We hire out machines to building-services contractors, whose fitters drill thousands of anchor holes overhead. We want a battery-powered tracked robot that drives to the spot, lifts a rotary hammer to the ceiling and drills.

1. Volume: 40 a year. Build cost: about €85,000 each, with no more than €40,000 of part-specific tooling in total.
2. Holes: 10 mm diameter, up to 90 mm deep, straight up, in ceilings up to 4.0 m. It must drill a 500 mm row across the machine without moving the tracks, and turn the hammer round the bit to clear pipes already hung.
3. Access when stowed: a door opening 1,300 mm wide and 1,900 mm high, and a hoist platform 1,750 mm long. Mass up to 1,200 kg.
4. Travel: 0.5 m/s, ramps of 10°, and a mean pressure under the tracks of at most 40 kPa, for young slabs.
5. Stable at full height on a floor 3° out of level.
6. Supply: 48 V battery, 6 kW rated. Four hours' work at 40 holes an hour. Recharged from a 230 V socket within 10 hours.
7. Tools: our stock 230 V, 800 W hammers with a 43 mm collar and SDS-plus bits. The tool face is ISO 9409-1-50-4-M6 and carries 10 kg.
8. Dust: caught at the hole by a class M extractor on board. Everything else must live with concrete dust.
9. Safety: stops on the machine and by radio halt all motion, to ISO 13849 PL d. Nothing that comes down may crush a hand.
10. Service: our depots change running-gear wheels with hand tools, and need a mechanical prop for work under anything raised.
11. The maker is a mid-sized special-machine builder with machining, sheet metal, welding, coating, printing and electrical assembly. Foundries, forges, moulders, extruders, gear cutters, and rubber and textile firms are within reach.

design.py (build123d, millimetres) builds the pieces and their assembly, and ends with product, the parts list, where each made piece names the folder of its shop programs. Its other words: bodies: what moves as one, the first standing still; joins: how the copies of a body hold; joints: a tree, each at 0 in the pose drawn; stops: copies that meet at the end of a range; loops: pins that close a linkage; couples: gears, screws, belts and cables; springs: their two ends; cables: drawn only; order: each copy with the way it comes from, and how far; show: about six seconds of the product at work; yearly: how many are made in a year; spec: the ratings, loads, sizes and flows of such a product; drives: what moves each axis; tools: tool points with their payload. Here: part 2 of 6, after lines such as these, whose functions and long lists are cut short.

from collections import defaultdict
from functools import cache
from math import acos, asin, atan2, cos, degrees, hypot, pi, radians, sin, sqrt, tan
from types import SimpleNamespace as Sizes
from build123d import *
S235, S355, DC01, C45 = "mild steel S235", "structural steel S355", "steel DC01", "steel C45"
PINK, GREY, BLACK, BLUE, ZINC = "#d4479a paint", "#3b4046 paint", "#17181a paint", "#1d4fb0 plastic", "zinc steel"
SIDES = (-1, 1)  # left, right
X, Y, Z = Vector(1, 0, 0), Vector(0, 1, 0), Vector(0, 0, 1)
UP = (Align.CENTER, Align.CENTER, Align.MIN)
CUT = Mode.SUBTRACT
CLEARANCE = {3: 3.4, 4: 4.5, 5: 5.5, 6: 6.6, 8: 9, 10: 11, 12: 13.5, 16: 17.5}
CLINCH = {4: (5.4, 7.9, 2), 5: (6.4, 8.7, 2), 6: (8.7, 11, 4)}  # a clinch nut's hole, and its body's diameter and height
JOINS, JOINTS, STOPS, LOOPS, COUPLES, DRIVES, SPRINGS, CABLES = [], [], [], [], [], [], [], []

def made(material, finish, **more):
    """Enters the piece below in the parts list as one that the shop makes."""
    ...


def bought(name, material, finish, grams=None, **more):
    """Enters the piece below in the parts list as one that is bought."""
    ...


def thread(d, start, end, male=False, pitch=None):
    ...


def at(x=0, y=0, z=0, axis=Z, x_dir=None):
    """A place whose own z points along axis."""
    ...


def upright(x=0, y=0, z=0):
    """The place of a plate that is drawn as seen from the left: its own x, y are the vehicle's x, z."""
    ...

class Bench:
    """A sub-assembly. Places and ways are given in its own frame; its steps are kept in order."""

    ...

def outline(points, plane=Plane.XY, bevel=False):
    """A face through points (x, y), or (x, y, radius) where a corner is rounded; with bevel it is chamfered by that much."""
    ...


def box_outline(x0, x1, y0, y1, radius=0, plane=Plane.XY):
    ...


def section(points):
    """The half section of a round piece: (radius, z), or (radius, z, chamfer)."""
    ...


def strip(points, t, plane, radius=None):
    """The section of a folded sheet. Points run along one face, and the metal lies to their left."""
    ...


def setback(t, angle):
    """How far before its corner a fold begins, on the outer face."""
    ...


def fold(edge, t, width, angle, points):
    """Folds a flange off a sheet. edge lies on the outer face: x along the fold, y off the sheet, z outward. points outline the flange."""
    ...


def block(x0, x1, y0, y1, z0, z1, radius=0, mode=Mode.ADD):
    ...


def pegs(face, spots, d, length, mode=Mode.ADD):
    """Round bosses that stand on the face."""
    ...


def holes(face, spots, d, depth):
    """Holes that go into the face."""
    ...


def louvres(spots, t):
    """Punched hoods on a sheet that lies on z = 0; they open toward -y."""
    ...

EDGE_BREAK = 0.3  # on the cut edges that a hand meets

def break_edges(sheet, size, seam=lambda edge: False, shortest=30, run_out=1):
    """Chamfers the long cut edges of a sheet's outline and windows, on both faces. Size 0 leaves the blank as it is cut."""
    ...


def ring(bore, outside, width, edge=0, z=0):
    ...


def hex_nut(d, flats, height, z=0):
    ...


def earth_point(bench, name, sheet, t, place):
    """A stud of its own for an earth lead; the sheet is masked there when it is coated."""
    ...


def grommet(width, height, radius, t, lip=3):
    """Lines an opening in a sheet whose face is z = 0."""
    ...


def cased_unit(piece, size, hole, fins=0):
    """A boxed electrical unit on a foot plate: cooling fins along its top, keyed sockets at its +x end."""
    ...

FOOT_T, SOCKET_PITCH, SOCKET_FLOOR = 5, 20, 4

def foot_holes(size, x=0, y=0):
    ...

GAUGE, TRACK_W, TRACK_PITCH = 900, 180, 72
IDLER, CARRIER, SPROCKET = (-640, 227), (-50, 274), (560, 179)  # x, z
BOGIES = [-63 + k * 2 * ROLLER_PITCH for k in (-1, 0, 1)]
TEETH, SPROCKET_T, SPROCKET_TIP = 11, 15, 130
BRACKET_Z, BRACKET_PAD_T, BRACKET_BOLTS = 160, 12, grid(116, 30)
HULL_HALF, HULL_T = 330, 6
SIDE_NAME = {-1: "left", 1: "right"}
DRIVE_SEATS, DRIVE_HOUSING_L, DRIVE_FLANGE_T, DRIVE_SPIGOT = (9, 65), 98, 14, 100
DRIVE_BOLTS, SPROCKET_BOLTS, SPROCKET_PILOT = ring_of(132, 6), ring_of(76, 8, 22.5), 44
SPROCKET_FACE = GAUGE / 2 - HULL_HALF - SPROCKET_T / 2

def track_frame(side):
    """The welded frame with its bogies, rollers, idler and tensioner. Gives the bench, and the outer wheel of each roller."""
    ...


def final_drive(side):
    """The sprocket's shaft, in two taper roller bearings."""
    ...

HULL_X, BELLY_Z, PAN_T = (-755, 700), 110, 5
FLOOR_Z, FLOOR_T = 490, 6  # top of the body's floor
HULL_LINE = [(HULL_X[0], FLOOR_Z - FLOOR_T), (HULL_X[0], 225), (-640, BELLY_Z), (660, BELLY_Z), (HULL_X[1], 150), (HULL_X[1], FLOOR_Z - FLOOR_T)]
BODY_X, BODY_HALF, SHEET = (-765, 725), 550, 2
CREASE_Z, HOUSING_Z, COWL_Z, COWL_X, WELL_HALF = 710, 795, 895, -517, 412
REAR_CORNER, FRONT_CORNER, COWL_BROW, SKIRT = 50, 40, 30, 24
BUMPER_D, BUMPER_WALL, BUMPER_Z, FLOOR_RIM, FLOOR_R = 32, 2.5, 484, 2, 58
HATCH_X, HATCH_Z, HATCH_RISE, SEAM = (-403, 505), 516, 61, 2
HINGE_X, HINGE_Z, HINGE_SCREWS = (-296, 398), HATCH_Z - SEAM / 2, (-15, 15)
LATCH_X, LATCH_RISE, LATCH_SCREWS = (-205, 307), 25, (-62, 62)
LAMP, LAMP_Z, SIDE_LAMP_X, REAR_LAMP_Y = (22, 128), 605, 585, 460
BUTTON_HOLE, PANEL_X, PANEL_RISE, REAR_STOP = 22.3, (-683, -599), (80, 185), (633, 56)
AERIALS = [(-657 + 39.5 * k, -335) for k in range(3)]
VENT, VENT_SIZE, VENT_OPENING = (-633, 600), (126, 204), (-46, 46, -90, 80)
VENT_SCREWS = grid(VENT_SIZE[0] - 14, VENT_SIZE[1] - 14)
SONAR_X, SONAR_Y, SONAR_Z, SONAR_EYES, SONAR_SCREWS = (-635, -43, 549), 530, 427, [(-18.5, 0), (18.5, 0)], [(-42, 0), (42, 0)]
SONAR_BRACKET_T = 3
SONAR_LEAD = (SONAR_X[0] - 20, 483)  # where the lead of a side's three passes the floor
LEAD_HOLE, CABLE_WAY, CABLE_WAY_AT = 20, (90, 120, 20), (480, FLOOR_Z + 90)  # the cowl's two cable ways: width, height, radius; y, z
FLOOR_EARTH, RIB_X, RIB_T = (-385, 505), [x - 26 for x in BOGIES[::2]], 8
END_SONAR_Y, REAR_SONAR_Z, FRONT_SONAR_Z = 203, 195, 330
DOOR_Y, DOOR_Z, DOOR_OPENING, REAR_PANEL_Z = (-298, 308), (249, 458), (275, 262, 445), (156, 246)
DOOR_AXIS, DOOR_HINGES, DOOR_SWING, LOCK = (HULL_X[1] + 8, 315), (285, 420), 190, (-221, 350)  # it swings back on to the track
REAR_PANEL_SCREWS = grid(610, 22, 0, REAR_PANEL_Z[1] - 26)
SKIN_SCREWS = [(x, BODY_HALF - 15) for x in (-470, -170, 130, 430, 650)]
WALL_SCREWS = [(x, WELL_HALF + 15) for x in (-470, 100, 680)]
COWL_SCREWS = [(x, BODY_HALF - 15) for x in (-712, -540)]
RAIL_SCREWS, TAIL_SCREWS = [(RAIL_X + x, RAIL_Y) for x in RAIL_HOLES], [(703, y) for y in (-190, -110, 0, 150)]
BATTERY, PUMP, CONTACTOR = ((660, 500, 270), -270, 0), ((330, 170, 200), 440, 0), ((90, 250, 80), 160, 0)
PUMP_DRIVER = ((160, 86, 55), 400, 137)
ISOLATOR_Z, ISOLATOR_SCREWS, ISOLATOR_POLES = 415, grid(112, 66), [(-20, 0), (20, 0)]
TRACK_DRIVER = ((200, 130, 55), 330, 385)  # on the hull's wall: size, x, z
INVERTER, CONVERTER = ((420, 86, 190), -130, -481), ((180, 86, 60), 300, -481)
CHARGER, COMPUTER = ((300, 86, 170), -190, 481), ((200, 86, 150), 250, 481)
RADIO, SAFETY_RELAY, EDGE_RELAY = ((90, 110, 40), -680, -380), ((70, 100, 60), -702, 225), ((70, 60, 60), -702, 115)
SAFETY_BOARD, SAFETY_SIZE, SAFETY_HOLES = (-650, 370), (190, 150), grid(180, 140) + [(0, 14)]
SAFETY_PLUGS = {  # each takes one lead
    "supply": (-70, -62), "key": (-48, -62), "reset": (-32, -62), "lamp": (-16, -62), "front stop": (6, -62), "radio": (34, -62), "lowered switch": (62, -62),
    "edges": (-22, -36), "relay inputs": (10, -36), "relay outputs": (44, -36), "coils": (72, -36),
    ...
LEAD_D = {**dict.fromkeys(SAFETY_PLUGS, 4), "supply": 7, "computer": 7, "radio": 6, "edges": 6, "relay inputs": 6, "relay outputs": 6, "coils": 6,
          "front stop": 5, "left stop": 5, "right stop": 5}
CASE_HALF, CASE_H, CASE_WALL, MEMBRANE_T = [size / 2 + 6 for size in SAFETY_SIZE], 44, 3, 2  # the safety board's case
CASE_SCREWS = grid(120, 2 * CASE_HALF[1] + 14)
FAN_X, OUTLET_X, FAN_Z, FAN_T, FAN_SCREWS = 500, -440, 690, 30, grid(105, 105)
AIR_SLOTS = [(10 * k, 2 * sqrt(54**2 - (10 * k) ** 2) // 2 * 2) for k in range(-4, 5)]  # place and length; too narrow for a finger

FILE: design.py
# With the lift on its props, every screw of the two lids is open from above, and the lids pass between the outer arms' bosses. The power pack then lifts out
# between the inner arms; the battery lifts out and goes forward once the cowl's four screws are out
BAY_X, BAY_HALF, BAY_TONGUE, LID_LAP = (-640, 520), 256, (650, 100), 22  # the floor's opening, and its tongue over the pump: end, half width
LID_SEAM, LID_STRAP_T, LID_RIM = 200, 4, BAY_HALF + LID_LAP / 2
BAY_LID_SCREWS = [(x, LID_RIM) for x in (-490, -270, -50, 170)]
PUMP_LID_SCREWS = [(230, LID_RIM), (430, LID_RIM), (605, BAY_TONGUE[1] + LID_LAP / 2)]
SEAM_SCREWS = [(LID_SEAM - 10, s * 90) for s in SIDES]
FLOOR_WAYS = {"hose": (580, -195), "valve": (580, -165), "switch": (610, -140)}
LIFT_GLAND, GLAND_HOLE, LIFT_EARTH = (595, 279.5), 25.5, (672, -310)  # where the lift's conduits and its earth strap leave the floor
DRAINS = [(x, 290) for x in (-600, 100, 250)]
FLOOR_UNITS = {"Inverter": INVERTER, "Converter": CONVERTER, "Charger": CHARGER, "Computer": COMPUTER, "Radio receiver": RADIO, "Safety relay": SAFETY_RELAY,
               "Edge relay": EDGE_RELAY}


def wall(side, x=0, z=0):
    """A place on the body's side wall, seen from outside with y up."""
    return at(x, side * BODY_HALF, z, side * Y, -side * X)


def facet(side, x=0, rise=0):
    """A place on the sloping face above the crease, with y up the slope."""
    return at(x, side * BODY_HALF, CREASE_Z, side * Y + Z, -side * X) * Pos(0, rise)


def rear(y=0, z=0, x=HULL_X[1]):
    return at(x, y, z, X)


def well(side, x):
    """A place on the inside of a well wall, at the height of the fans."""
    return at(x, side * (WELL_HALF + SHEET), FAN_Z, side * Y)


def bay_outline(front, grow):
    (tongue, narrow), back = BAY_TONGUE, BAY_X[1] + grow
    half = [(tongue + grow, narrow + grow, 12), (back, narrow + grow, 12), (back, BAY_HALF + grow, 12), (front, BAY_HALF + grow, 12)]
    return outline(half + [(x, -y, r) for x, y, r in half[::-1]])


def both_sides(spots):
    return [(x, s * y) for x, y in spots for s in SIDES]


def sonar_holes(face, depth):
    holes(face, SONAR_EYES, 29, depth)
    holes(face, SONAR_SCREWS, CLEARANCE[4], depth)


def lamp_slot(face):
    extrude(box_outline(-LAMP[0] / 2, LAMP[0] / 2, -LAMP[1] / 2, LAMP[1] / 2, 8, Plane(face)), -SHEET, mode=CUT)


@made(S235, PINK)
def make_hull_side(edge=EDGE_BREAK):
    with BuildPart() as side:
        extrude(outline([HULL_LINE[0], *[(x, z, 11) for x, z in HULL_LINE[1:-1]], HULL_LINE[-1]]), HULL_T)
        top = at(z=HULL_T)
        holes(top, [SPROCKET], DRIVE_SPIGOT, HULL_T)
        holes(top * Pos(*SPROCKET), DRIVE_BOLTS, CLEARANCE[10], HULL_T)
        for x in BOGIES[::2]:
            holes(top * Pos(x, BRACKET_Z), BRACKET_BOLTS, CLEARANCE[12], HULL_T)
        holes(top, foot_holes(*TRACK_DRIVER), 5, HULL_T)
        break_edges(side, edge)
    return side.part


@made(S235, PINK)
def make_hull_pan(edge=EDGE_BREAK):
    half, low, high = DOOR_OPENING
    with BuildPart() as pan:
        extrude(strip(HULL_LINE, PAN_T, Plane.XZ, 6), HULL_HALF - HULL_T, both=True)
        extrude(box_outline(-half, half, low, high, 10, Plane(rear())), -PAN_T, mode=CUT)
        for s in SIDES:
            extrude(box_outline(-58, 58, -21, 21, 5, Plane(rear(s * END_SONAR_Y, REAR_SONAR_Z))), -PAN_T, mode=CUT)
            sonar_holes(at(HULL_X[0], s * END_SONAR_Y, FRONT_SONAR_Z, -X), PAN_T)
        holes(rear(), REAR_PANEL_SCREWS, 4, PAN_T)
        inside = at(z=BELLY_Z + PAN_T)
        holes(inside, foot_holes(*BATTERY) + foot_holes(*PUMP), 8, PAN_T)
        holes(inside, foot_holes(*CONTACTOR) + foot_holes(*PUMP_DRIVER), 5, PAN_T)
        holes(inside, both_sides(DRAINS), 10, PAN_T)
        front = at(HULL_X[0], 0, ISOLATOR_Z, -X)
        extrude(box_outline(-46, 46, -31, 31, 5, Plane(front)), -PAN_T, mode=CUT)
        holes(front, ISOLATOR_SCREWS, 5, PAN_T)
        break_edges(pan, edge)
    return pan.part


@made(S235, PINK)
def make_hull_rib():  # carries a track bracket's moment from the wall into pan and floor
    height = FLOOR_Z - FLOOR_T - BELLY_Z - PAN_T
    with BuildPart() as rib:
        extrude(outline([(0, 0), (60, 0), (60, 110, 50), (36, height), (0, height)]), RIB_T / 2, both=True)
    return rib.part


@made(S235, PINK)
def make_body_floor():
    half = BODY_HALF + FLOOR_RIM
    with BuildPart() as floor:
        block(BODY_X[0] - FLOOR_RIM, BODY_X[1] + FLOOR_RIM, -half, half, -FLOOR_T, 0, FLOOR_R)
        extrude(bay_outline(BAY_X[0], 0), -FLOOR_T, mode=CUT)  # opens the hull
        holes(at(), both_sides(BAY_LID_SCREWS + PUMP_LID_SCREWS), 5, FLOOR_T)
        holes(at(), both_sides([LIFT_GLAND]), GLAND_HOLE, FLOOR_T)
        holes(at(), FLOOR_WAYS.values(), LEAD_HOLE, FLOOR_T)
        holes(at(), both_sides(SKIN_SCREWS + WALL_SCREWS + COWL_SCREWS), CLEARANCE[5], FLOOR_T)
        holes(at(), both_sides(RAIL_SCREWS), CLEARANCE[6], FLOOR_T)
        holes(at(), TAIL_SCREWS, 6, FLOOR_T)
        holes(at(), [p for unit in FLOOR_UNITS.values() for p in foot_holes(*unit)], 5, FLOOR_T)
        holes(at(), both_sides([(x + dx, SONAR_Y - 17) for x in SONAR_X for dx in (-45, 45)]), 5, FLOOR_T)
        holes(at(), both_sides([SONAR_LEAD]), LEAD_HOLE, FLOOR_T)
        holes(at(*SAFETY_BOARD), SAFETY_HOLES, 3, FLOOR_T)
        holes(at(*SAFETY_BOARD), CASE_SCREWS, 5, FLOOR_T)
        holes(at(), [*both_sides([FLOOR_EARTH]), LIFT_EARTH], 6, FLOOR_T)
    return floor.part


@made(DC01, GREY)
def make_bay_lid():  # with the cowl it roofs the battery; its rim is bedded in sealant
    with BuildPart() as lid:
        block(COWL_X + 0.5, LID_SEAM - 0.5, -BAY_HALF - LID_LAP, BAY_HALF + LID_LAP, 0, SHEET, 12)
        holes(at(z=SHEET), both_sides(BAY_LID_SCREWS) + SEAM_SCREWS, CLEARANCE[5], SHEET)
    return lid.part


@made(DC01, GREY)
def make_pump_lid():  # roofs the power pack and the drives; it slides forward from under the lift's cross tube
    with BuildPart() as lid:
        extrude(bay_outline(LID_SEAM, LID_LAP), SHEET)
        holes(at(z=SHEET), both_sides(PUMP_LID_SCREWS), CLEARANCE[5], SHEET)
    return lid.part


@made(S235, GREY)
def make_lid_strap():  # backs the seam of the two lids
    with BuildPart() as strap:
        block(LID_SEAM - 20, LID_SEAM + 20, 1 - BAY_HALF, BAY_HALF - 1, -LID_STRAP_T, 0, 2)
        holes(at(), SEAM_SCREWS, 5, LID_STRAP_T)
    return strap.part


@made("PA12", "grey plastic")
def make_board_case():  # its rim is bedded in sealant on the floor; it slides up the leads to free the plugs
    (x, y), t = CASE_HALF, CASE_WALL
    with BuildPart() as case:
        block(-x, x, -y, y, 0, CASE_H, 6)
        for dx, _ in CASE_SCREWS[::2]:
            block(dx - 9, dx + 9, -y - 13, y + 13, 0, t, 4)
        block(t - x, x - t, t - y, y - t, 0, CASE_H - t, 3, CUT)
        for row in sorted({y for _, y in SAFETY_PLUGS.values()}):
            plugs = [x for x, y in SAFETY_PLUGS.values() if y == row]
            block(min(plugs) - 8, max(plugs) + 8, row - 7, row + 7, 0, CASE_H, 4, CUT)
        holes(at(z=t), CASE_SCREWS, CLEARANCE[5], t)
    return case.part


@made("rubber EPDM", "black rubber")
def make_case_membrane():  # closes round each lead, which is threaded through before its plug is screwed on
    x, y = (half - 2 for half in CASE_HALF)
    with BuildPart() as membrane:
        block(-x, x, -y, y, 0, MEMBRANE_T, 4)
        for name, spot in SAFETY_PLUGS.items():
            holes(at(z=MEMBRANE_T), [spot], LEAD_D[name], MEMBRANE_T)
    return membrane.part


BUMPER_R = FLOOR_R + BUMPER_D / 2
BUMPER_LEG, BUMPER_HALF = (BODY_X[1] - BODY_X[0] + BUMPER_D) / 2 + FLOOR_RIM, BODY_HALF + FLOOR_RIM + BUMPER_D / 2


@made(S235, BLACK)
def make_bumper():
    with BuildPart() as bumper:
        with BuildLine() as path:
            FilletPolyline((0, -BUMPER_HALF), (BUMPER_LEG, -BUMPER_HALF), (BUMPER_LEG, BUMPER_HALF), (0, BUMPER_HALF), radius=BUMPER_R)
        with BuildSketch(Plane((0, -BUMPER_HALF, 0), z_dir=X)):
            Circle(BUMPER_D / 2)
            Circle(BUMPER_D / 2 - BUMPER_WALL, mode=CUT)
        sweep(path=path.line)
    return bumper.part


def hatch_section(grow):
    """The hatch's place in the side's section, grown by the seam."""
    rise = (HATCH_RISE + grow) / sqrt(2)
    y, z = rise - BODY_HALF, CREASE_Z + rise
    return [(-BODY_HALF - 10, HATCH_Z - grow), (-BODY_HALF + 10, HATCH_Z - grow), (y + 7, z - 7), (y - 50, z + 50)]


def trim(side, points):
    """Trims a skin's end square to its sloping face; points are x and the rise up that face."""
    extrude(outline([(-side * x, rise) for x, rise in points], Plane(facet(side))), 450, both=True, mode=CUT)


FACET_START = setback(SHEET, 45)


def side_skin(side, edge):
    top = BODY_HALF - (HOUSING_Z - CREASE_Z)
    line = [(-WELL_HALF, HOUSING_Z), (-top, HOUSING_Z), (-BODY_HALF, CREASE_Z), (-BODY_HALF, FLOOR_Z), (SKIRT - BODY_HALF, FLOOR_Z)]
    corner = BODY_X[1] - REAR_CORNER
    with BuildPart() as skin:
        extrude(strip(line, SHEET, Plane.YZ.offset(COWL_X + 1)), BODY_X[1] - COWL_X - 1)
        trim(-1, [(corner, -300), (corner, FACET_START), (BODY_X[1], REAR_CORNER * sqrt(2)), (BODY_X[1], -300)])
        extrude(outline(hatch_section(SEAM), Plane.YZ.offset(HATCH_X[0] - SEAM)), HATCH_X[1] - HATCH_X[0] + 2 * SEAM, mode=CUT)
        lamp_slot(wall(-1, SIDE_LAMP_X, LAMP_Z))
        holes(facet(-1), [REAR_STOP], BUTTON_HOLE, SHEET)
        holes(wall(-1), [(x + dx, HINGE_Z - 11) for x in HINGE_X for dx in HINGE_SCREWS], CLINCH[4][0], SHEET)
        holes(at(z=FLOOR_Z + SHEET), [(x, -y) for x, y in SKIN_SCREWS], CLINCH[5][0], SHEET)
        if side > 0:
            mirror(about=Plane.XZ, mode=Mode.REPLACE)
        break_edges(skin, edge)
    return skin.part


@made(DC01, PINK)
def make_left_skin(edge=EDGE_BREAK):
    return side_skin(-1, edge)


@made(DC01, PINK)
def make_right_skin(edge=EDGE_BREAK):
    return side_skin(1, edge)


def well_wall(side):
    with BuildPart() as sheet:
        line = [(-WELL_HALF - SKIRT, FLOOR_Z), (-WELL_HALF, FLOOR_Z), (-WELL_HALF, HOUSING_Z - SHEET)]
        extrude(strip(line, SHEET, Plane.YZ.offset(COWL_X + 1)), BODY_X[1] - SHEET - COWL_X - 1)
        holes(at(z=FLOOR_Z + SHEET), [(x, -y) for x, y in WALL_SCREWS], CLINCH[5][0], SHEET)
        for x in (FAN_X, OUTLET_X):
            holes(well(-1, x), FAN_SCREWS, CLEARANCE[4], SHEET)
            with BuildSketch(Plane(well(-1, x))):
                for y, length in AIR_SLOTS:
                    with Locations((0, y)):
                        SlotOverall(length, 6)
            extrude(amount=-SHEET, mode=CUT)
        if side > 0:
            mirror(about=Plane.XZ, mode=Mode.REPLACE)
    return sheet.part


@made(DC01, PINK)
def make_left_well_wall():
    return well_wall(-1)


@made(DC01, PINK)
def make_right_well_wall():
    return well_wall(1)


UNDER_FACET = BODY_HALF + CREASE_Z - SHEET * sqrt(2)  # |y| + z on the inside of the sloping face


def corner_wing(y, corner):
    """The fold of an end plate that cuts a corner of the body: its height and its outline."""
    height, length = UNDER_FACET - y - FLOOR_Z - 4, corner * sqrt(2) - FACET_START - 2.2
    return height, [(-height / 2, 0), (height / 2, 0), (height / 2 - length / sqrt(2) + 1, length), (-height / 2, length)]


def rear_cap(side, edge):
    y, top = BODY_HALF - REAR_CORNER - FACET_START, HOUSING_Z - SHEET
    height, wing = corner_wing(y, REAR_CORNER)
    with BuildPart() as cap:
        extrude(outline([(-y, FLOOR_Z), (-WELL_HALF, FLOOR_Z), (-WELL_HALF, top), (top - UNDER_FACET, top, SHEET), (-y, UNDER_FACET - y)], Plane.YZ.offset(BODY_X[1])), -SHEET)
        fold(Plane((BODY_X[1], -y, FLOOR_Z + height / 2), x_dir=Z, z_dir=X), SHEET, height, 45, wing)
        lamp_slot(rear(-REAR_LAMP_Y, LAMP_Z, BODY_X[1]))
        if side > 0:
            mirror(about=Plane.XZ, mode=Mode.REPLACE)
        break_edges(cap, edge)
    return cap.part


@made(DC01, PINK)
def make_left_rear_cap(edge=EDGE_BREAK):
    return rear_cap(-1, edge)


@made(DC01, PINK)
def make_right_rear_cap(edge=EDGE_BREAK):
    return rear_cap(1, edge)


HATCH_MIDDLE, HATCH_BAR_T = sum(HATCH_X) / 2, 4
HATCH_SCREWS = [(x - HATCH_MIDDLE + dx, HINGE_Z + 11) for x in HINGE_X for dx in HINGE_SCREWS]


@made(S235, PINK)
def make_hatch_bar():  # takes the hinges' screws, and their pull when a hand leans on the open hatch
    half = HATCH_X[1] - HATCH_MIDDLE - 14
    with BuildPart() as bar:
        block(-half, half, HATCH_Z + 3, HATCH_Z + 38, 0, HATCH_BAR_T, 4)
        holes(at(z=HATCH_BAR_T), HATCH_SCREWS, 4, HATCH_BAR_T)
    return bar.part


@made(DC01, PINK)
def make_hatch(edge=EDGE_BREAK):
    rise = HATCH_RISE / sqrt(2)
    with BuildPart() as hatch:
        extrude(strip([(rise - BODY_HALF, CREASE_Z + rise), (-BODY_HALF, CREASE_Z), (-BODY_HALF, HATCH_Z)], SHEET, Plane.YZ), HATCH_X[1] - HATCH_MIDDLE, both=True)
        holes(wall(-1), HATCH_SCREWS, CLEARANCE[4], SHEET)
        for x in LATCH_X:
            latch = facet(-1, x - HATCH_MIDDLE, LATCH_RISE)
            extrude(box_outline(-54, 54, -15, 15, 3, Plane(latch)), -SHEET, mode=CUT)
            holes(latch, [(dx, 0) for dx in LATCH_SCREWS], 4, SHEET)
        break_edges(hatch, edge)
    return hatch.part


# The hatch shuts on a foam seal in a rebate along its top and ends; the lower seam stays open and drains
REBATE_LAP, REBATE_MARGIN, REBATE_RISE, REBATE_FOOT, HATCH_SEAL_T = 8, 18, 92, HATCH_Z + 6, 3
BOLT_POCKET = (26, 17)  # the seal's way round a latch bolt: half width, and rise beyond the hatch's edge


def rebate_line(grow):
    """The hatch's top and ends with the bolts' pockets, as x and the rise up the sloping face, grown by so much."""
    (x0, x1), top, half = (HATCH_X[0] - grow, HATCH_X[1] + grow), HATCH_RISE + grow, BOLT_POCKET[0] + grow
    pockets = [(x + s * half, top + up * BOLT_POCKET[1]) for x in LATCH_X for s, up in ((-1, 0), (-1, 1), (1, 1), (1, 0))]
    return [(x - HATCH_MIDDLE, rise) for x, rise in ((x0, -300), (x0, top), *pockets, (x1, top), (x1, -300))]


def rebate_layer(depth, t, inside, outside=None):
    """A strip that follows the skin round the hatch, with its face so deep behind the skin's."""
    rise, back, half = REBATE_RISE / sqrt(2), depth / sqrt(2), HATCH_X[1] - HATCH_MIDDLE + REBATE_MARGIN
    line = [(rise + back - BODY_HALF, CREASE_Z + rise - back), (depth - BODY_HALF, CREASE_Z - depth * tan(pi / 8)), (depth - BODY_HALF, REBATE_FOOT)]
    with BuildPart() as layer:
        extrude(strip(line, t, Plane.YZ), half, both=True)
        trim(-1, rebate_line(inside))
        if outside:
            extrude(outline(rebate_line(outside), Plane(facet(-1))), 450, both=True, mode=Mode.INTERSECT)
    return layer.part


@made(DC01, PINK)
def make_rebate_spacer():
    return rebate_layer(SHEET, SHEET, SEAM)


@made(DC01, PINK)
def make_rebate_frame():
    return rebate_layer(2 * SHEET, SHEET, -REBATE_LAP)


@bought("self-adhesive sealing tape 9 x 3, soft EPDM foam, cut to length", "foam", "black rubber")
def make_hatch_seal():  # the shut hatch squeezes it by a third
    return rebate_layer(2 * SHEET - HATCH_SEAL_T, HATCH_SEAL_T, -REBATE_LAP, SEAM / 2)


HINGE = "friction hinge 50 x 36, 2.5 N m, stainless"  # a pair keeps the hatch, 4 N m when level, from dropping


def hinge_leaf(way):
    """One leaf of a hatch hinge; the pin lies along x, 4 above the face that the leaves lie on."""
    with BuildPart() as leaf:
        block(-25, 25, *sorted((way * 4.2, way * 18)), 0, 2, 2)
        for x0, x1 in ((-25, -10), (10, 25)) if way < 0 else ((-9.8, 9.8),):
            block(x0, x1, *sorted((way * 1.5, way * 7)), 0, 2)
            pegs(at(x0, 0, 4, X), [(0, 0)], 7.6, x1 - x0)
        pegs(at(-25, 0, 4, X), [(0, 0)], 4 if way < 0 else 4.1, 50, Mode.ADD if way < 0 else CUT)
        holes(at(z=2), [(dx, way * 11) for dx in HINGE_SCREWS], CLEARANCE[4], 2)
    return leaf.part


@bought(HINGE, "stainless steel 304", "stainless steel")
def make_hinge_fixed_leaf():
    return hinge_leaf(-1)


@bought(HINGE, "stainless steel 304", "stainless steel")
def make_hinge_moving_leaf():
    return hinge_leaf(1)


LATCH_THROW, LATCH_BITE = 8, 5


@bought("flush slam latch 108 x 30 with finger slide", "PA6-GF30", "black plastic", 45)
def make_latch_case():
    with BuildPart() as case:
        block(-53.7, 53.7, -14.7, 14.7, -20, 0.5, 3)
        block(-69, 69, -12, 12, -SHEET - 4, -SHEET, 4)
        block(-16, 16, 0, 28, -12, -SHEET, 2)
        block(-50, 50, -11.5, 11.5, -17, 0.5, 2, CUT)
        block(-10.1, 10.1, 0, 28, -9.1, -SHEET - 1.9, mode=CUT)
        holes(at(z=-SHEET), [(dx, 0) for dx in LATCH_SCREWS], CLEARANCE[4], 4)
    return case.part


@bought("flush slam latch 108 x 30 with finger slide", "PA6-GF30", "black plastic", 12)
def make_latch_bolt():
    edge = HATCH_RISE - LATCH_RISE + SEAM
    tip = edge + LATCH_BITE
    with BuildPart() as bolt:
        block(-40, 40, -3.5, 11.5, -16, -1, 1)
        block(-36, 36, -0.5, 8.5, -12, -1, 1, CUT)  # the finger's recess
        extrude(outline([(10, -9), (edge - 1, -9), (tip, -3), (tip, -SHEET), (edge - 1.5, -SHEET), (edge - 1.5, -SHEET - 2), (10, -SHEET - 2)], Plane.YZ), 10, both=True)
    return bolt.part


COWL_TOP = BODY_HALF - (COWL_Z - CREASE_Z)

@made(DC01, PINK)
def make_cowl_skin(edge=EDGE_BREAK):
    half = [(COWL_TOP, COWL_Z), (BODY_HALF, CREASE_Z), (BODY_HALF, FLOOR_Z), (BODY_HALF - SKIRT, FLOOR_Z)]
    front, slope = BODY_X[0], (COWL_Z - CREASE_Z) * sqrt(2)
    with BuildPart() as cowl:
        extrude(strip(half[::-1] + [(-y, z) for y, z in half], SHEET, Plane.YZ.offset(front)), COWL_X - front)
        block(front, front + COWL_BROW, -COWL_TOP, COWL_TOP, COWL_Z - 10, COWL_Z, mode=CUT)
        for s in SIDES:
            for points in ([(front + FRONT_CORNER, -250), (front + FRONT_CORNER, FACET_START), (front, FRONT_CORNER * sqrt(2)), (front, -250)],
                           [(front, slope - COWL_BROW * sqrt(2)), (front + COWL_BROW, slope - FACET_START), (front + COWL_BROW, slope + 5), (front, slope + 5)]):
                extrude(outline([(-s * x, rise) for x, rise in points], Plane(facet(s))), -250, mode=CUT)
            extrude(box_outline(*VENT_OPENING, 6, Plane(wall(s, *VENT))), -SHEET, mode=CUT)
            holes(wall(s, *VENT), VENT_SCREWS, CLINCH[4][0], SHEET)
        holes(facet(-1), [(x, rise) for x in PANEL_X for rise in PANEL_RISE], BUTTON_HOLE, SHEET)
        holes(at(z=COWL_Z), AERIALS, 12.5, SHEET)
        holes(at(z=FLOOR_Z + SHEET), both_sides(COWL_SCREWS), CLINCH[5][0], SHEET)
        break_edges(cowl, edge)
    return cowl.part


@made(DC01, PINK)
def make_cowl_front(edge=EDGE_BREAK):
    y, z = BODY_HALF - FRONT_CORNER - FACET_START, COWL_Z - COWL_BROW - FACET_START
    height, wing = corner_wing(y, FRONT_CORNER)
    half, length = UNDER_FACET - z - 4, COWL_BROW * sqrt(2) - FACET_START - 2.2
    with BuildPart() as front:
        extrude(outline([(-y, FLOOR_Z), (y, FLOOR_Z), (y, UNDER_FACET - y), (UNDER_FACET - z, z), (z - UNDER_FACET, z), (-y, UNDER_FACET - y)], Plane.YZ.offset(BODY_X[0])), SHEET)
        for s in SIDES:
            fold(Plane((BODY_X[0], s * y, FLOOR_Z + height / 2), x_dir=s * Z, z_dir=-X), SHEET, height, 45, [(s * u, v) for u, v in wing])
        fold(Plane((BODY_X[0], 0, z), x_dir=-Y, z_dir=-X), SHEET, 2 * half, 45, [(-half, 0), (half, 0), (half - length / sqrt(2), length), (length / sqrt(2) - half, length)])
        break_edges(front, edge)
    return front.part


@made(DC01, PINK)
def make_cowl_back():
    y, top = BODY_HALF - SHEET, COWL_Z - SHEET
    half = [(y - SKIRT, FLOOR_Z), (y - SKIRT, FLOOR_Z + 6), (y, FLOOR_Z + 6), (y, UNDER_FACET - y, SHEET), (UNDER_FACET - top, top, SHEET)]
    with BuildPart() as back:
        extrude(outline(half + [(-p[0], *p[1:]) for p in half[::-1]]), SHEET)
        with BuildSketch():
            with Locations(*[(s * CABLE_WAY_AT[0], CABLE_WAY_AT[1]) for s in SIDES]):
                RectangleRounded(*CABLE_WAY)
        extrude(amount=SHEET, mode=CUT)
    return back.part


@bought("edge protector, U section for 2 mm sheet, cut to length", "rubber EPDM", "black rubber")
def make_edge_protector():
    return grommet(*CABLE_WAY, SHEET)


@bought("rubber grommet for a 20 mm hole, 20 x 14, 6 mm panel", "rubber EPDM", "black rubber")
def make_plate_grommet():
    return grommet(LEAD_HOLE, LEAD_HOLE, LEAD_HOLE / 2, FLOOR_T, 1)


VENT_LOUVRES, VENT_SLOT = [(0, 55 - 30 * k) for k in range(4)], (76, 14, -79)


@made(DC01, PINK)
def make_vent_panel():
    length, width, y = VENT_SLOT
    with BuildPart() as panel:
        block(-VENT_SIZE[0] / 2, VENT_SIZE[0] / 2, -VENT_SIZE[1] / 2, VENT_SIZE[1] / 2, 0, SHEET)
        block(-length / 2, length / 2, y - width / 2, y + width / 2, 0, SHEET, mode=CUT)
        holes(at(z=SHEET), VENT_SCREWS, CLEARANCE[4], SHEET)
        louvres(VENT_LOUVRES, SHEET)
    return panel.part


@bought("vent filter 102 x 180 x 10, IP54: washable mat in a self-adhesive frame", "ABS V0", "black plastic", 45)
def make_vent_filter():  # lies behind louvres and slot; its mat is changed by taking the vent panel off
    x0, x1, y0, y1 = VENT_OPENING
    with BuildPart() as frame:
        block(x0 - 5, x1 + 5, y0 - 5, y1 + 5, -SHEET - 10, -SHEET, 8)
        block(*VENT_OPENING, -SHEET - 1, -SHEET, 6, CUT)
    return frame.part


DOOR_LOUVRES, LOCK_SCREWS, LOCK_HOLE = [(28, 385 - 28 * k) for k in range(4)], [(0, -38), (0, 38)], 20


@made(DC01, PINK)
def make_rear_door(edge=EDGE_BREAK):
    with BuildPart() as door:
        block(*DOOR_Y, *DOOR_Z, 0, SHEET)
        holes(at(*LOCK, SHEET), [(0, 0)], LOCK_HOLE, SHEET)
        holes(at(*LOCK, SHEET), LOCK_SCREWS, CLEARANCE[4], SHEET)
        break_edges(door, edge)
        louvres(DOOR_LOUVRES, SHEET)
    return door.part


@made(DC01, PINK)
def make_rear_panel(edge=EDGE_BREAK):
    with BuildPart() as panel:
        block(3 - HULL_HALF, HULL_HALF - 3, *REAR_PANEL_Z, 0, SHEET, 2)
        holes(at(z=SHEET), REAR_PANEL_SCREWS, CLEARANCE[4], SHEET)
        for s in SIDES:
            sonar_holes(at(s * END_SONAR_Y, REAR_SONAR_Z, SHEET), SHEET)
        break_edges(panel, edge)
    return panel.part


@bought("weld-on pin hinge 10 x 50 with flags", "steel", PINK)
def make_door_hinge_pin():
    with BuildPart() as half:
        pegs(at(z=-25), [(0, 0)], 10, 25)
        pegs(at(), [(0, 0)], 6, 18)
        block(HULL_X[1] - DOOR_AXIS[0], 0, -4, 4, -25, 0)
    return half.part


@bought("weld-on pin hinge 10 x 50 with flags", "steel", PINK)
def make_door_hinge_socket():
    door = HULL_X[1] + SHEET - DOOR_AXIS[0]
    with BuildPart() as half:
        pegs(at(), [(0, 0)], 10, 25)
        extrude(outline([(door, -22), (door + 3, -22), (2, -3), (-3, -1), (door, -7)]), 25)
        pegs(at(), [(0, 0)], 6.1, 19, CUT)
    return half.part


DOOR_LOCK = "cabinet lock 28 x 100 with turn handle and cam"


@bought(DOOR_LOCK, "zinc", "chrome", 110, threads=[thread(4, (x, y, 0), (x, y, 7)) for x, y in LOCK_SCREWS])
def make_lock_case():
    with BuildPart() as case:
        block(-14, 14, -50, 50, 0, 8, 8)
        pegs(at(z=-PAN_T - SHEET + 0.2), [(0, 0)], LOCK_HOLE - 0.6, PAN_T + SHEET)
        Hole(5.05)
        holes(at(axis=-Z), LOCK_SCREWS, 4, 7)
    return case.part


@bought(DOOR_LOCK, "zinc", "chrome", 50, threads=[thread(5, (0, 0, -PAN_T - SHEET - 3), (0, 0, 3))])
def make_lock_handle():
    with BuildPart() as handle:
        block(-8, 8, -42, 42, 8, 14, 6)
        pegs(at(z=-PAN_T - SHEET), [(0, 0)], 10, PAN_T + SHEET + 8)
        block(-3.5, 3.5, -3.5, 3.5, -PAN_T - SHEET - 3, 0)
        holes(at(z=-PAN_T - SHEET - 3, axis=-Z), [(0, 0)], 5, 13)
    return handle.part


@bought("lock cam 70, square 7", "steel", ZINC)
def make_lock_cam():
    with BuildPart() as cam:
        block(-70, 10, -10, 10, -PAN_T - SHEET - 3, -PAN_T - SHEET, 6)
        block(-3.55, 3.55, -3.55, 3.55, -20, 0, mode=CUT)
    return cam.part


@made(S235, ZINC)
def make_sonar_bracket():
    t, drop = SONAR_BRACKET_T, FLOOR_Z - FLOOR_T - SONAR_Z
    bend = drop - setback(t, 90)
    with BuildPart() as bracket:
        extrude(outline([(-61, bend), (-61, -8, 10), (-48, -23, 10), (48, -23, 10), (61, -8, 10), (61, bend)]), -t)
        fold(Plane((0, bend, 0)), t, 122, 90, [(-61, 0), (61, 0), (61, 22, 4), (-61, 22, 4)])
        sonar_holes(at(), t)
        holes(at(0, drop, -17, Y), [(-45, 0), (45, 0)], CLEARANCE[5], t)
    return bracket.part


@bought("ultrasonic range sensor, twin transducer, 24 V, RS-485 in and out", "ABS", "black plastic", 70, threads=[thread(4, (x, y, 0), (x, y, -9)) for x, y in SONAR_SCREWS])
def make_sonar():
    with BuildPart() as sonar:
        block(-48, 48, -17, 17, -22, 0, 5)
        pegs(at(), SONAR_EYES, 28, 7)
        holes(at(z=7), SONAR_EYES, 20, 1)
        holes(at(), SONAR_SCREWS, 4, 9)
    return sonar.part


@bought("LED marker strip 22 x 128, amber, 24 V 2 W, self-adhesive flange", "PC", "#ffc400 plastic", 40)
def make_marker_lamp():
    with BuildPart() as lamp:
        block(-LAMP[0] / 2 - 7, LAMP[0] / 2 + 7, -LAMP[1] / 2 - 7, LAMP[1] / 2 + 7, -SHEET - 8, -SHEET, 6)
        block(0.3 - LAMP[0] / 2, LAMP[0] / 2 - 0.3, 0.3 - LAMP[1] / 2, LAMP[1] / 2 - 0.3, -SHEET, 4, 8)
        fillet(lamp.edges().group_by(Axis.Z)[-1], 3)
    return lamp.part


def panel_device(head):
    """A device for a 22.3 panel hole: its threaded barrel with the contacts inside, and its head's half section."""
    with BuildPart() as device:
        revolve(section([(0, -42), (9.5, -42), (9.5, -15), (11, -15), (11, 0), *head]))
    return device.part


LEGEND_T = 1.5
BARREL = [thread(22, (0, 0, -15), (0, 0, 0), True, 1.5)]
STOP_BUTTON = "mushroom stop switch, 22 mm one-piece barrel, latching, 2 NC"


@bought(STOP_BUTTON, "PA6", "#c4261d plastic", 56, threads=BARREL)
def make_stop_button():
    return panel_device([(14.5, 0), (14.5, 11), (10, 11), (10, 18), (20, 20), (20, 28), (15, 33), (0, 35)])


@bought("legend ring 60 for an emergency stop", "ABS", "#e8c22a plastic")
def make_stop_ring():
    return ring(BUTTON_HOLE, 62, LEGEND_T)


@bought("legend holder 30 x 50 for a 22 mm device", "ABS", "black plastic")
def make_legend_holder():
    with BuildPart() as holder:
        block(-15, 15, -35, 15, 0, LEGEND_T, 3)
        block(-13, 13, -33, -21, LEGEND_T - 0.5, LEGEND_T, 1, CUT)
        Hole(BUTTON_HOLE / 2)
    return holder.part


@bought("key switch 22 mm, two positions, 1 NO, with key", "zinc", "chrome", 70, threads=BARREL)
def make_key_switch():
    with BuildPart() as switch:
        add(panel_device([(18, 0), (18, 6), (14, 10), (9, 10), (9, 16), (0, 16)]))
        extrude(outline([(-5, 15), (5, 15), (12, 26, 5), (12, 40, 8), (-12, 40, 8), (-12, 26, 5)], Plane.YZ), 1.2, both=True)
    return switch.part


@bought("push button 22 mm, blue, momentary, 1 NO", "PA6", "#4a78b5 plastic", 40, threads=BARREL)
def make_reset_button():
    return panel_device([(15, 0), (15, 9), (12, 10), (12, 8), (11, 8), (11, 11), (0, 11.5)])


@bought("signal lamp 22 mm, white LED, 24 V", "PC", "white plastic", 25, threads=BARREL)
def make_power_lamp():
    return panel_device([(18, 0), (18, 7), (15, 13), (8, 16), (0, 17)])


@bought("panel nut M22 x 1.5", "PA6", "grey plastic", 4, threads=[thread(22, (0, 0, 0), (0, 0, 6), pitch=1.5)])
def make_panel_nut():
    return hex_nut(22, 27, 6)


@bought("stub aerial 75 mm, screw mount M12", "ABS", "black plastic", 40, threads=[thread(12, (0, 0, -12), (0, 0, 0), True, 1)])
def make_aerial():
    with BuildPart() as aerial:
        revolve(section([(0, -12), (6, -12), (6, 0), (14, 0), (14, 10), (7, 22), (6, 76, 2), (0, 76)]))
    return aerial.part


@bought("panel nut M12 x 1", "brass", "nickel", 5, threads=[thread(12, (0, 0, 0), (0, 0, 4), pitch=1)])
def make_aerial_nut():
    return hex_nut(12, 17, 4)


@bought("lithium iron phosphate battery 48 V 200 Ah, with management board, protection and thermistors", "steel", "#2b2d30 paint", 100000)
def make_battery():
    return cased_unit("Battery", BATTERY[0], CLEARANCE[8])


@bought("battery isolator switch 48 V 250 A, lockable, with the 200 A main fuse under its front lid", "PA6-GF30 V0", "#c4261d plastic", 650)
def make_isolator():  # on the hull's front, within the bumper
    with BuildPart() as switch:
        block(-65, 65, -42, 42, 0, 12, 6)
        block(-45, 45, -30, 30, -60, 0, 5)
        pegs(at(z=12), [(-22, 0)], 54, 6)
        block(-29, -15, -27, 27, 18, 34, 4)  # handle
        block(14, 46, -30, 30, 12, 16, 3)  # fuse lid
        pegs(at(z=-72), ISOLATOR_POLES, 16, 12)
        holes(at(z=12), ISOLATOR_SCREWS, CLEARANCE[5], 12)
    return switch.part


@bought("power switching unit 48 V 200 A: precharge, two contactors in series with separate 24 V coils and mirror contacts, an electronic breaker for each outlet, CAN",
        "PA6-GF30 V0", "grey plastic", 2200)
def make_contactor_unit():
    return cased_unit("Contactor unit", CONTACTOR[0], CLEARANCE[5])


@bought("safety relay 24 V, category 4, PL e: two channels with cross-fault detection, edge-monitored reset, feedback loop, two force-guided 6 A outputs",
        "PC-ABS V0", "#e8c22a plastic", 350)
def make_safety_relay():
    return cased_unit("Safety relay", SAFETY_RELAY[0], CLEARANCE[5])


@bought("safety edge evaluator 24 V, category 3, PL d: monitors an 8k2 loop, opens two force-guided contacts within 15 ms", "PC-ABS V0", "#e8c22a plastic", 180)
def make_edge_relay():
    return cased_unit("Edge relay", EDGE_RELAY[0], CLEARANCE[5])


@bought("pump motor speed controller 48 V 60 A, 120 A peak, CAN with watchdog, two-channel safe off", "aluminium", "black anodised aluminium", 900)
def make_pump_driver():
    return cased_unit("Pump driver", PUMP_DRIVER[0], CLEARANCE[5], 7)


@bought("brushless servo drive 48 V 40 A, 100 A peak, CAN, brake output, safe torque off", "aluminium", "black anodised aluminium", 1600)
def make_track_driver():
    return cased_unit("Track driver", TRACK_DRIVER[0], CLEARANCE[5], 10)


@bought("sine inverter 48 V to 230 V 3 kW, with residual current breaker", "aluminium", "#3d6fa8 paint", 9000)
def make_inverter():
    return cased_unit("Inverter", INVERTER[0], CLEARANCE[5], 8)


@bought("DC converter 48 V to 24 V 20 A", "aluminium", "aluminium", 1200)
def make_converter():
    return cased_unit("Converter", CONVERTER[0], CLEARANCE[5], 8)


@bought("battery charger 230 V to 48 V 35 A, with fused mains inlet", "aluminium", "aluminium", 6000)
def make_charger():  # its mains lead is plugged in behind the right hatch
    return cased_unit("Charger", CHARGER[0], CLEARANCE[5], 8)


@bought("fanless industrial computer 24 V 60 W, with inertial unit, CAN, RS-485, digital I/O and two Ethernet ports", "aluminium", "black anodised aluminium", 3200)
def make_computer():
    return cased_unit("Computer", COMPUTER[0], CLEARANCE[5], 8)


@bought("radio receiver 24 V, two-channel remote stop, Wi-Fi, Ethernet", "ABS", "grey plastic", 350)
def make_radio_receiver():
    return cased_unit("Radio receiver", RADIO[0], CLEARANCE[5])


def air_frame(depth):
    """The frame of a filter mat, which lies behind the slots of a well wall."""
    with BuildPart() as frame:
        block(-60, 60, -60, 60, 0, depth, 6)
        holes(at(z=depth), [(0, 0)], 112, depth)
        with Locations((0, 0, depth - 2)):
            with GridLocations(10, 1, 11, 1):
                Box(2, 116, 2, align=UP)  # finger guard
        holes(at(axis=-Z), FAN_SCREWS, 4, 9)
    return frame.part


FAN_THREADS = [thread(4, (x, y, 0), (x, y, 9)) for x, y in FAN_SCREWS]


@bought("filter fan 120 x 120 x 30, 24 V 6 W, 70 m3/h through its mats, with thermostat", "PBT-GF30 V0", "black plastic", 260, threads=FAN_THREADS)
def make_housing_fan():  # the inverter's and converter's 240 W warm this air by 10 K
    with BuildPart() as fan:
        add(air_frame(FAN_T))
        pegs(at(z=8), [(0, 0)], 44, FAN_T - 9)  # motor
    return fan.part


@bought("outlet filter 120 x 120 x 12", "ABS V0", "black plastic", 70, threads=FAN_THREADS)
def make_outlet_filter():
    return air_frame(12)


@bought("hydraulic power pack 48 V 2 kW, 3 l tank, with check valve, relief valve at 130 bar and 24 V proportional lowering valve with hand release", "steel", "#2b2d30 paint", 21000)
def make_power_pack():
    (length, width, height), axis = PUMP[0], 110
    with BuildPart() as pack:
        block(-length / 2 - 20, length / 2 + 20, -width / 2, width / 2, 0, FOOT_T, 6)
        block(-35, 25, -65, 65, FOOT_T, height - 20, 4)  # manifold
        pegs(at(-35, 0, axis, -X), [(0, 0)], 125, length / 2 - 35)  # motor
        pegs(at(25, 0, axis, X), [(0, 0)], 160, length / 2 - 25)  # tank
        pegs(at(z=height - 20), [(-5, -35), (-5, 35)], 28, 35)  # pressure port, lowering valve
        pegs(at(z=height - 20), [(120, 0)], 36, 30)  # filler
        holes(at(z=FOOT_T), foot_holes(PUMP[0]), CLEARANCE[8], FOOT_T)
    return pack.part


def panel_mount(bench, piece, place):
    """Puts a device through a panel and tightens its nut from behind."""
    bench.put("Stop ring" if piece == "Stop button" else "Legend holder", place, travel=20)
    bench.put(piece, place * Pos(0, 0, LEGEND_T), travel=60)
    bench.put("Panel nut", place * at(z=-SHEET, axis=-Z), travel=42)


def side_housing(side):
    hand = SIDE_NAME[side]
    housing = Bench(f"{hand} housing")
    skin = housing.put(f"{hand.title()} skin")
    skirt, behind = at(z=FLOOR_Z + SHEET), at(z=-SHEET, axis=-Z)
    housing.clinch_nuts(skin, 5, skirt, [(x, side * y) for x, y in SKIN_SCREWS])
    housing.clinch_nuts(skin, 4, wall(side, 0, HINGE_Z - 11) * behind, [(-side * x + dx, 0) for x in HINGE_X for dx in HINGE_SCREWS])
    opening = Pos(HATCH_MIDDLE) * Rot(0, 0, 90 + 90 * side)
    spacer = housing.put("Rebate spacer", opening, -side * Y, 120, weld=[skin])  # spot welded, like the frame
    rebate = housing.put("Rebate frame", opening, -side * Y, 120, weld=[spacer])
    cap = housing.put(f"{hand.title()} rear cap", way=X, weld=[skin])
    inner = housing.put(f"{hand.title()} well wall", way=-side * Y, weld=[skin, cap])
    housing.clinch_nuts(inner, 5, skirt, [(x, side * y) for x, y in WALL_SCREWS])
    for piece, x in (("Housing fan", FAN_X), ("Outlet filter", OUTLET_X)):
        housing.put(piece, well(side, x), path=[side * 35 * Y, -300 * Z])
        housing.screws("Button", 4, 8, well(side, x) * behind, FAN_SCREWS)
    housing.put("Marker lamp", wall(side, SIDE_LAMP_X, LAMP_Z), -side * Y, 30, glue=[skin])
    housing.put("Marker lamp", rear(side * REAR_LAMP_Y, LAMP_Z, BODY_X[1]), -X, 30, glue=[cap])
    panel_mount(housing, "Stop button", facet(side, *REAR_STOP))
    seal = housing.put("Hatch seal", opening, path=[side * 16 * Y - 16 * Z, side * 150 * Y + 60 * Z], glue=[rebate])
    name = f"{hand} hatch"
    door = Bench(name, body=name)
    hatch = door.put("Hatch", opening)
    door.put("Hatch bar", wall(side, HATCH_MIDDLE) * Pos(0, 0, -SHEET - HATCH_BAR_T), -side * Y, weld=[hatch])
    latches, studs = {}, [(dx, 0) for dx in LATCH_SCREWS]
    for k, x in enumerate(LATCH_X):
        place, latch = facet(side, x, LATCH_RISE), f"{hand} latch {k + 1}"
        door.clinch_studs(hatch, 4, 12, place * at(axis=-Z), studs)
        case, bolt = door.unit([("Latch case", None), ("Latch bolt", latch)], place, -Plane(place).z_dir, 30)
        door.lock_nuts(4, place * behind * Pos(0, 0, 4), studs)
        door.joint(latch, "slide", name, place.position, -Plane(place).y_dir, range=[0, LATCH_THROW], holds_by="hand")  # the latch's own spring shoots it
        STOPS.extend({"joint": latch, "at": end, "between": [bolt, case]} for end in (0, LATCH_THROW))
        latches[latch] = LATCH_THROW
    housing.fit(door, path=[side * 4.5 * Y - 4.5 * Z, side * 150 * Y + 60 * Z])
    for x in HINGE_X:
        place = wall(side, x, HINGE_Z)
        housing.unit([("Hinge fixed leaf", None), ("Hinge moving leaf", name)], place, travel=30)
        for dy, length, body in ((-11, 6, None), (11, 8, name)):
            housing.screws("Button", 4, length, place * Pos(0, 0, 2), [(dx, dy) for dx in HINGE_SCREWS], body)
    dy, dz = BUMPER_HALF - BODY_HALF - 4, HINGE_Z - BUMPER_Z
    swing = round(180 - degrees(atan2(dy, dz) + asin((BUMPER_D / 2 - 4) / hypot(dy, dz))), 1)  # down on to the bumper
    housing.joint(name, "hinge", "chassis", (HATCH_MIDDLE, side * (BODY_HALF + 4), HINGE_Z), -side * X, range=[0, swing], after=latches, holds_by=[bolt, skin])
    STOPS.extend([{"joint": name, "at": 0, "between": [hatch, seal]}, {"joint": name, "at": swing, "between": [hatch, "Bumper-1"]}])
    return housing


def cowl():
    bench = Bench("cowl")
    skin = bench.put("Cowl skin")
    bench.clinch_nuts(skin, 5, at(z=FLOOR_Z + SHEET), both_sides(COWL_SCREWS))
    for s in SIDES:
        bench.clinch_nuts(skin, 4, wall(s, *VENT) * at(z=-SHEET, axis=-Z), VENT_SCREWS)
    bench.put("Cowl front", way=-X, weld=[skin])
    bench.put("Cowl back", at(COWL_X - SHEET, axis=X), weld=[skin])
    bench.several("Edge protector", at(COWL_X, axis=X), [(s * CABLE_WAY_AT[0], CABLE_WAY_AT[1]) for s in SIDES], 10)
    for piece, x, rise in (("Reset button", 0, 0), ("Stop button", 1, 0), ("Key switch", 0, 1), ("Power lamp", 1, 1)):
        panel_mount(bench, piece, facet(-1, PANEL_X[x], PANEL_RISE[rise]))
    for x, y in AERIALS:
        bench.put("Aerial", at(x, y, COWL_Z), travel=30)
        bench.put("Aerial nut", at(x, y, COWL_Z - SHEET, -Z), travel=20)
    for s in SIDES:
        bench.put("Vent filter", wall(s, *VENT), path=[-s * 25 * Y, -300 * Z], glue=[skin])
        bench.put("Vent panel", wall(s, *VENT), travel=20)
        bench.screws("Button", 4, 6, wall(s, *VENT) * Pos(0, 0, SHEET), VENT_SCREWS)
    return bench


def sonar(bench, face, t, *then):
    bench.put("Sonar", face * Pos(0, 0, -t), path=[Plane(face).z_dir * -20, *then])
    bench.screws("Button", 4, 12 if t == PAN_T else 8, face, SONAR_SCREWS)


def bolt_down(bench, piece, unit, z, travel=250):
    """Stands a unit on the floor; those in the side housings turn their sockets toward the cowl."""
    size, x, y = unit
    bench.put(piece, Pos(x, y, z) * Rot(0, 0, 180 if abs(y) > WELL_HALF else 0), travel=travel)
    bench.screws("Cap", 5, 10, at(z=z + FOOT_T), foot_holes(size, x, y), then=[travel * Z])


def chassis(robot):
    """The hull with its running gear and power units. Gives the outer wheel of each roller."""
    pan = robot.put("Hull pan")
    robot.clinch_studs(pan, 8, 20, at(z=BELLY_Z), foot_holes(*BATTERY) + foot_holes(*PUMP))
    walls = [robot.put("Hull side", upright(0, s * (HULL_HALF - HULL_T / 2) + HULL_T / 2), s * Y, weld=[pan]) for s in SIDES]
    pan_top = BELLY_Z + PAN_T
    ribs = [robot.put("Hull rib", at(x, s * (HULL_HALF - HULL_T), pan_top, -s * X, -s * Y), Z, 400, weld=[pan, side]) for s, side in zip(SIDES, walls) for x in RIB_X]
    floor = robot.put("Body floor", Pos(0, 0, FLOOR_Z), weld=[pan, *walls, *ribs])
    rim = [floor]
    for turn in (0, 180):
        rim.append(robot.put("Bumper", Pos(sum(BODY_X) / 2, 0, BUMPER_Z) * Rot(0, 0, turn), Z, 100, weld=rim))
    leaf = robot.put("Rear door", rear(), body="rear door")
    for z in DOOR_HINGES:
        pin, socket = robot.unit([("Door hinge pin", None), ("Door hinge socket", "rear door")], Pos(*DOOR_AXIS, z), X, 60)
        JOINS.extend([[pin, pan, "weld"], [socket, leaf, "weld"]])
    for spot in both_sides([SONAR_LEAD]) + list(FLOOR_WAYS.values()):
        robot.put("Plate grommet", Pos(*spot, FLOOR_Z), travel=20)
    for s in SIDES:
        gland = at(LIFT_GLAND[0], s * LIFT_GLAND[1], FLOOR_Z, -Z)
        robot.put("Lift gland", gland, Z, 40)
        robot.put("Gland nut", gland * Pos(0, 0, FLOOR_T), path=[-20 * Z, -150 * X - s * 100 * Y, 100 * Z])
        earth_point(robot, SIDE_NAME[s], floor, FLOOR_T, at(FLOOR_EARTH[0], s * FLOOR_EARTH[1], FLOOR_Z, Z, -s * Y))
    earth_point(robot, "lift foot", floor, FLOOR_T, at(*LIFT_EARTH, FLOOR_Z, Z, -X))
    lock, way_up = rear(*LOCK, HULL_X[1] + SHEET), [-210 * X, 250 * Z]
    robot.unit([("Lock case", "rear door"), ("Lock handle", "door lock")], lock, travel=30)
    robot.screws("Button", 4, 8, lock * at(z=-SHEET, axis=-Z), LOCK_SCREWS, "rear door", then=way_up)
    cam = robot.put("Lock cam", lock, body="door lock", path=[-15 * X, 50 * Y, *way_up])
    robot.screws("Button", 5, 10, lock * at(z=-PAN_T - SHEET - 3, axis=-Z), [(0, 0)], "door lock", then=way_up)
    robot.joint("rear door", "hinge", "chassis", (*DOOR_AXIS, DOOR_HINGES[0]), Z, range=[0, DOOR_SWING], after={"door lock": 90}, holds_by=[cam, pan])
    robot.joint("door lock", "hinge", "rear door", lock.position, X)
    STOPS.append({"joint": "rear door", "at": DOOR_SWING, "between": [leaf, "Track-2"]})
    panel = Bench("rear panel")
    panel.put("Rear panel", rear())
    for s in SIDES:
        sonar(panel, rear(s * END_SONAR_Y, REAR_SONAR_Z, HULL_X[1] + SHEET), SHEET)
        sonar(robot, at(HULL_X[0], s * END_SONAR_Y, FRONT_SONAR_Z, -X), PAN_T, 200 * X, 250 * Z)
    robot.fit(panel, X, 60)
    robot.screws("Button", 4, 8, rear(x=HULL_X[1] + SHEET), REAR_PANEL_SCREWS)
    wheels = {}
    for s in SIDES:
        hand = SIDE_NAME[s]
        for x in SONAR_X:
            face = at(x, s * SONAR_Y, SONAR_Z, s * Y, -s * X)
            robot.put("Sonar bracket", face, -Z, 100)
            robot.screws("Button", 5, 8, at(x, s * (SONAR_Y - 17), FLOOR_Z - FLOOR_T - SONAR_BRACKET_T, -Z), [(-45, 0), (45, 0)], then=[-100 * Z])
            sonar(robot, face, SONAR_BRACKET_T, -100 * Z)
        frame, rollers = track_frame(s)
        wheels.update(rollers)
        robot.fit(frame, s * Y)
        for x in BOGIES[::2]:
            robot.screws("Cap", 12, 20, at(x, s * (HULL_HALF - HULL_T), BRACKET_Z, -s * Y), BRACKET_BOLTS, then=[-s * 75 * Y, 420 * Z])
        drive, name = final_drive(s), f"{hand} sprocket"
        robot.fit(drive, s * Y, 250)
        motor = robot.unit([(f"{hand.title()} track motor", None), (f"{hand.title()} motor output", name)], drive.frame, path=[-s * 104 * Y, 60 * Z - 135 * X, 400 * Z])
        robot.screws("Cap", 10, 35, drive.frame * Pos(0, 0, DRIVE_FLANGE_T), DRIVE_BOLTS)
        sprocket = robot.put("Sprocket", upright(SPROCKET[0], s * GAUGE / 2 + SPROCKET_T / 2, SPROCKET[1]), body=name, path=[s * 28 * Y, 200 * X])
        hub = drive.frame * Pos(0, 0, SPROCKET_FACE + SPROCKET_T)
        robot.put("Sprocket ring", hub, body=name)
        robot.screws("Cap", 10, 30, hub * Pos(0, 0, 4), SPROCKET_BOLTS, name)
        DRIVES.append({"joint": name, "by": motor, "rated": 250, "peak": 600, "speed": 300, "brake": True})  # 4.8 N m x 60 x 0.87; 0.66 m/s
        wheels[name] = sprocket
        size, x, z = TRACK_DRIVER
        face = at(x, s * (HULL_HALF - HULL_T), z, -s * Y)
        robot.put("Track driver", face, path=[-s * 75 * Y, 250 * Z])
        robot.screws("Cap", 5, 10, face * Pos(0, 0, FOOT_T), foot_holes(size), then=[-s * 80 * Y, 250 * Z])
    for piece, (size, x, y) in (("Battery", BATTERY), ("Power pack", PUMP)):
        robot.put(piece, Pos(x, y, pan_top), path=[100 * Z, 20 * (X if piece == "Battery" else -X), 320 * Z])
        robot.lock_nuts(8, at(z=pan_top + FOOT_T), foot_holes(size, x, y), then=[420 * Z])
    bolt_down(robot, "Contactor unit", CONTACTOR, pan_top, travel=420)
    bolt_down(robot, "Pump driver", PUMP_DRIVER, pan_top, travel=420)
    front = at(HULL_X[0], 0, ISOLATOR_Z, -X)
    robot.put("Isolator", front, travel=100)
    robot.screws("Button", 5, 16, front * Pos(0, 0, 12), ISOLATOR_SCREWS)
    lid = Bench("pump lid", Pos(0, 0, FLOOR_Z))
    lid.put("Lid strap", way=-Z, weld=[lid.put("Pump lid")])
    robot.fit(lid, Z, 80)
    robot.put("Bay lid", lid.frame)
    robot.screws("Button", 5, 8, at(z=FLOOR_Z + SHEET), both_sides(BAY_LID_SCREWS + PUMP_LID_SCREWS) + SEAM_SCREWS)
    for piece, unit in FLOOR_UNITS.items():
        bolt_down(robot, piece, unit, FLOOR_Z)
    posts = [(SAFETY_BOARD[0] + x, SAFETY_BOARD[1] + y) for x, y in SAFETY_HOLES]
    robot.step([robot.copy("Standoff", Pos(x, y, FLOOR_Z)) for x, y in posts], Z, 60)
    robot.put("Safety board", Pos(*SAFETY_BOARD, FLOOR_Z + STANDOFF_H))
    robot.screws("Button", 3, 6, at(z=FLOOR_Z + STANDOFF_H + BOARD_T), posts, then=[60 * Z])
    case = Bench("board case", Pos(*SAFETY_BOARD, FLOOR_Z))
    case.put("Case membrane", Pos(0, 0, CASE_H), glue=[case.put("Board case")])
    robot.fit(case, Z, 100)
    robot.screws("Button", 5, 8, case.frame * Pos(0, 0, CASE_WALL), CASE_SCREWS, then=[100 * Z])
    return wheels


def covers(robot):
    under = at(z=FLOOR_Z - FLOOR_T, axis=-Z)
    robot.fit(cowl(), Z, 450)
    for s in SIDES:
        robot.fit(side_housing(s), Z, 450)
        robot.screws("Cap", 5, 10, under, [(x, -s * y) for x, y in COWL_SCREWS + SKIN_SCREWS + WALL_SCREWS], then=[-20 * Z, s * 200 * Y])


def tracks(robot, wheels):
    for s in SIDES:
        hand = SIDE_NAME[s]
        track = robot.put("Track", upright(0, s * GAUGE / 2), in_place="wound")  # an endless track, levered on with the idler set back
        COUPLES.extend({"follows": name, "drive": f"{hand} sprocket", "between": [wheel, wheels[f"{hand} sprocket"]], "belt": track}
                       for name, wheel in wheels.items() if name.startswith(hand) and "sprocket" not in name)


# ======================================================================== Scissor lift and deck
STAGES, ARM_L, STAGE_RISE, PIVOT_X = 3, 1100, 104, 653
ARM_W, ARM_H, ARM_WALL, ARM_END, ARM_MITRE, ARM_HOLE = 40, 80, 4, 35, 25, 48
INNER_Y, OUTER_Y, PIN_D, BUSH_D = 242, 317, 30, 34
RAIL_H, RAIL_T, RAIL_SPAN, RAIL_L = 90, 6, (351, 404), 1212  # 2 inside the deck's skirts
BASE_Z = FLOOR_Z + RAIL_H / 2
FOLDED = asin(STAGE_RISE / ARM_L)
DECK_T, DECK_X, DECK_HALF, DECK_EDGE = 4, (-505, 730), 410, 76
DECK_Z = BASE_Z + STAGES * STAGE_RISE + RAIL_H / 2 + DECK_T
INNER_FACE, OUTER_FACE = INNER_Y + ARM_W / 2, OUTER_Y - ARM_W / 2  # the arms' faces that look at each other
BOSS_SPAN = (INNER_FACE + 18, 341)
TRUNNION_D, TRUNNION_BUSH_D, TRUNNION_BUSH_L, WASHER_T, SUPPORT_T = 35, 39, 50, 0.9, 2.5
TRUNNION_SEAT, TRUNNION_JOURNAL = TRUNNION_D + 0.05, TRUNNION_D - 0.05  # ground: pressed into its socket, and running in its bush
SOCKET_SPAN = (-ARM_W + 4, BOSS_SPAN[0] - 1 - INNER_FACE)  # the floor and the mouth of a trunnion's socket, from the inner arm's face
CLIP_Y = BOSS_SPAN[1] + 1 + SUPPORT_T
TRUNNION_END = CLIP_Y + 5 - INNER_FACE
LUG, LUG_T, EYE_W = (120, 50), 15, 78  # the cylinder's pin from the end of an inner frame: along, across
CYLINDER_L = hypot(ARM_L - 2 * LUG[0] - 2 * STAGE_RISE * sin(FOLDED), 2 * LUG[1] + 2 * STAGE_RISE * cos(FOLDED))
LUG_REACH = hypot(*LUG)
STROKE = 370  # raises the deck by 2.2 m
ARM_PINS = [(k * ARM_L / 2, 0) for k in (-1, 0, 1)]
REST_POST, REST_Y, REST_PAD_T = (30, 2.5), 369, 12  # the lowered deck stands on four pads, over the pivots and rollers
REST_POST_L = STAGES * STAGE_RISE - RAIL_H - REST_PAD_T
PROP_D, PROP_HOLE, PROP_X, PROP_Y = 20, 20.5, 345, 369  # a pin's two holes, either way from a rail's middle


LIFT_END, LIFT_HOLE, LIFT_TUBE, LIFT_COLLAR = 48, 60, (70, 15), 32  # the end of an inner frame that the cylinder pushes
# A conduit climbs each side of the stack, clipped midway between the inner and the outer arms
LIFT_CONDUIT, CONDUIT_R, CLIP_H, CLIP_BASE = 21, 63, (OUTER_FACE - INNER_FACE) / 2, 3.5
PASS_CLIP, LOOP_CLIP, LAST_CLIP = 110, 240, 420  # from a boss that the conduit passes; from a pivot where it changes arms; from the top arm's middle
END_CLIP = ARM_L / 2 - LOOP_CLIP

CLIPS = {"inner 1": (END_CLIP, PASS_CLIP, -PASS_CLIP, -END_CLIP), "outer 2": (-END_CLIP, -PASS_CLIP, PASS_CLIP, END_CLIP),
         "inner 3": (END_CLIP, LOOP_CLIP), "outer 3": (LOOP_CLIP, LAST_CLIP)}
DECK_CLIP = (PIVOT_X - 10, 120, BASE_Z + STAGES * STAGE_RISE)  # it leaves along the deck's pivot, and twists there
TAB_T = 6
# Earth straps bridge the pivots on the side of the mains lead: the two arms, and the pivot (front, middle or rear)
BONDS = [("inner 1", "outer 1", 0), ("inner 1", "outer 2", -1), ("inner 2", "outer 2", 0), ("inner 2", "outer 3", -1), ("inner 3", "outer 3", 0)]
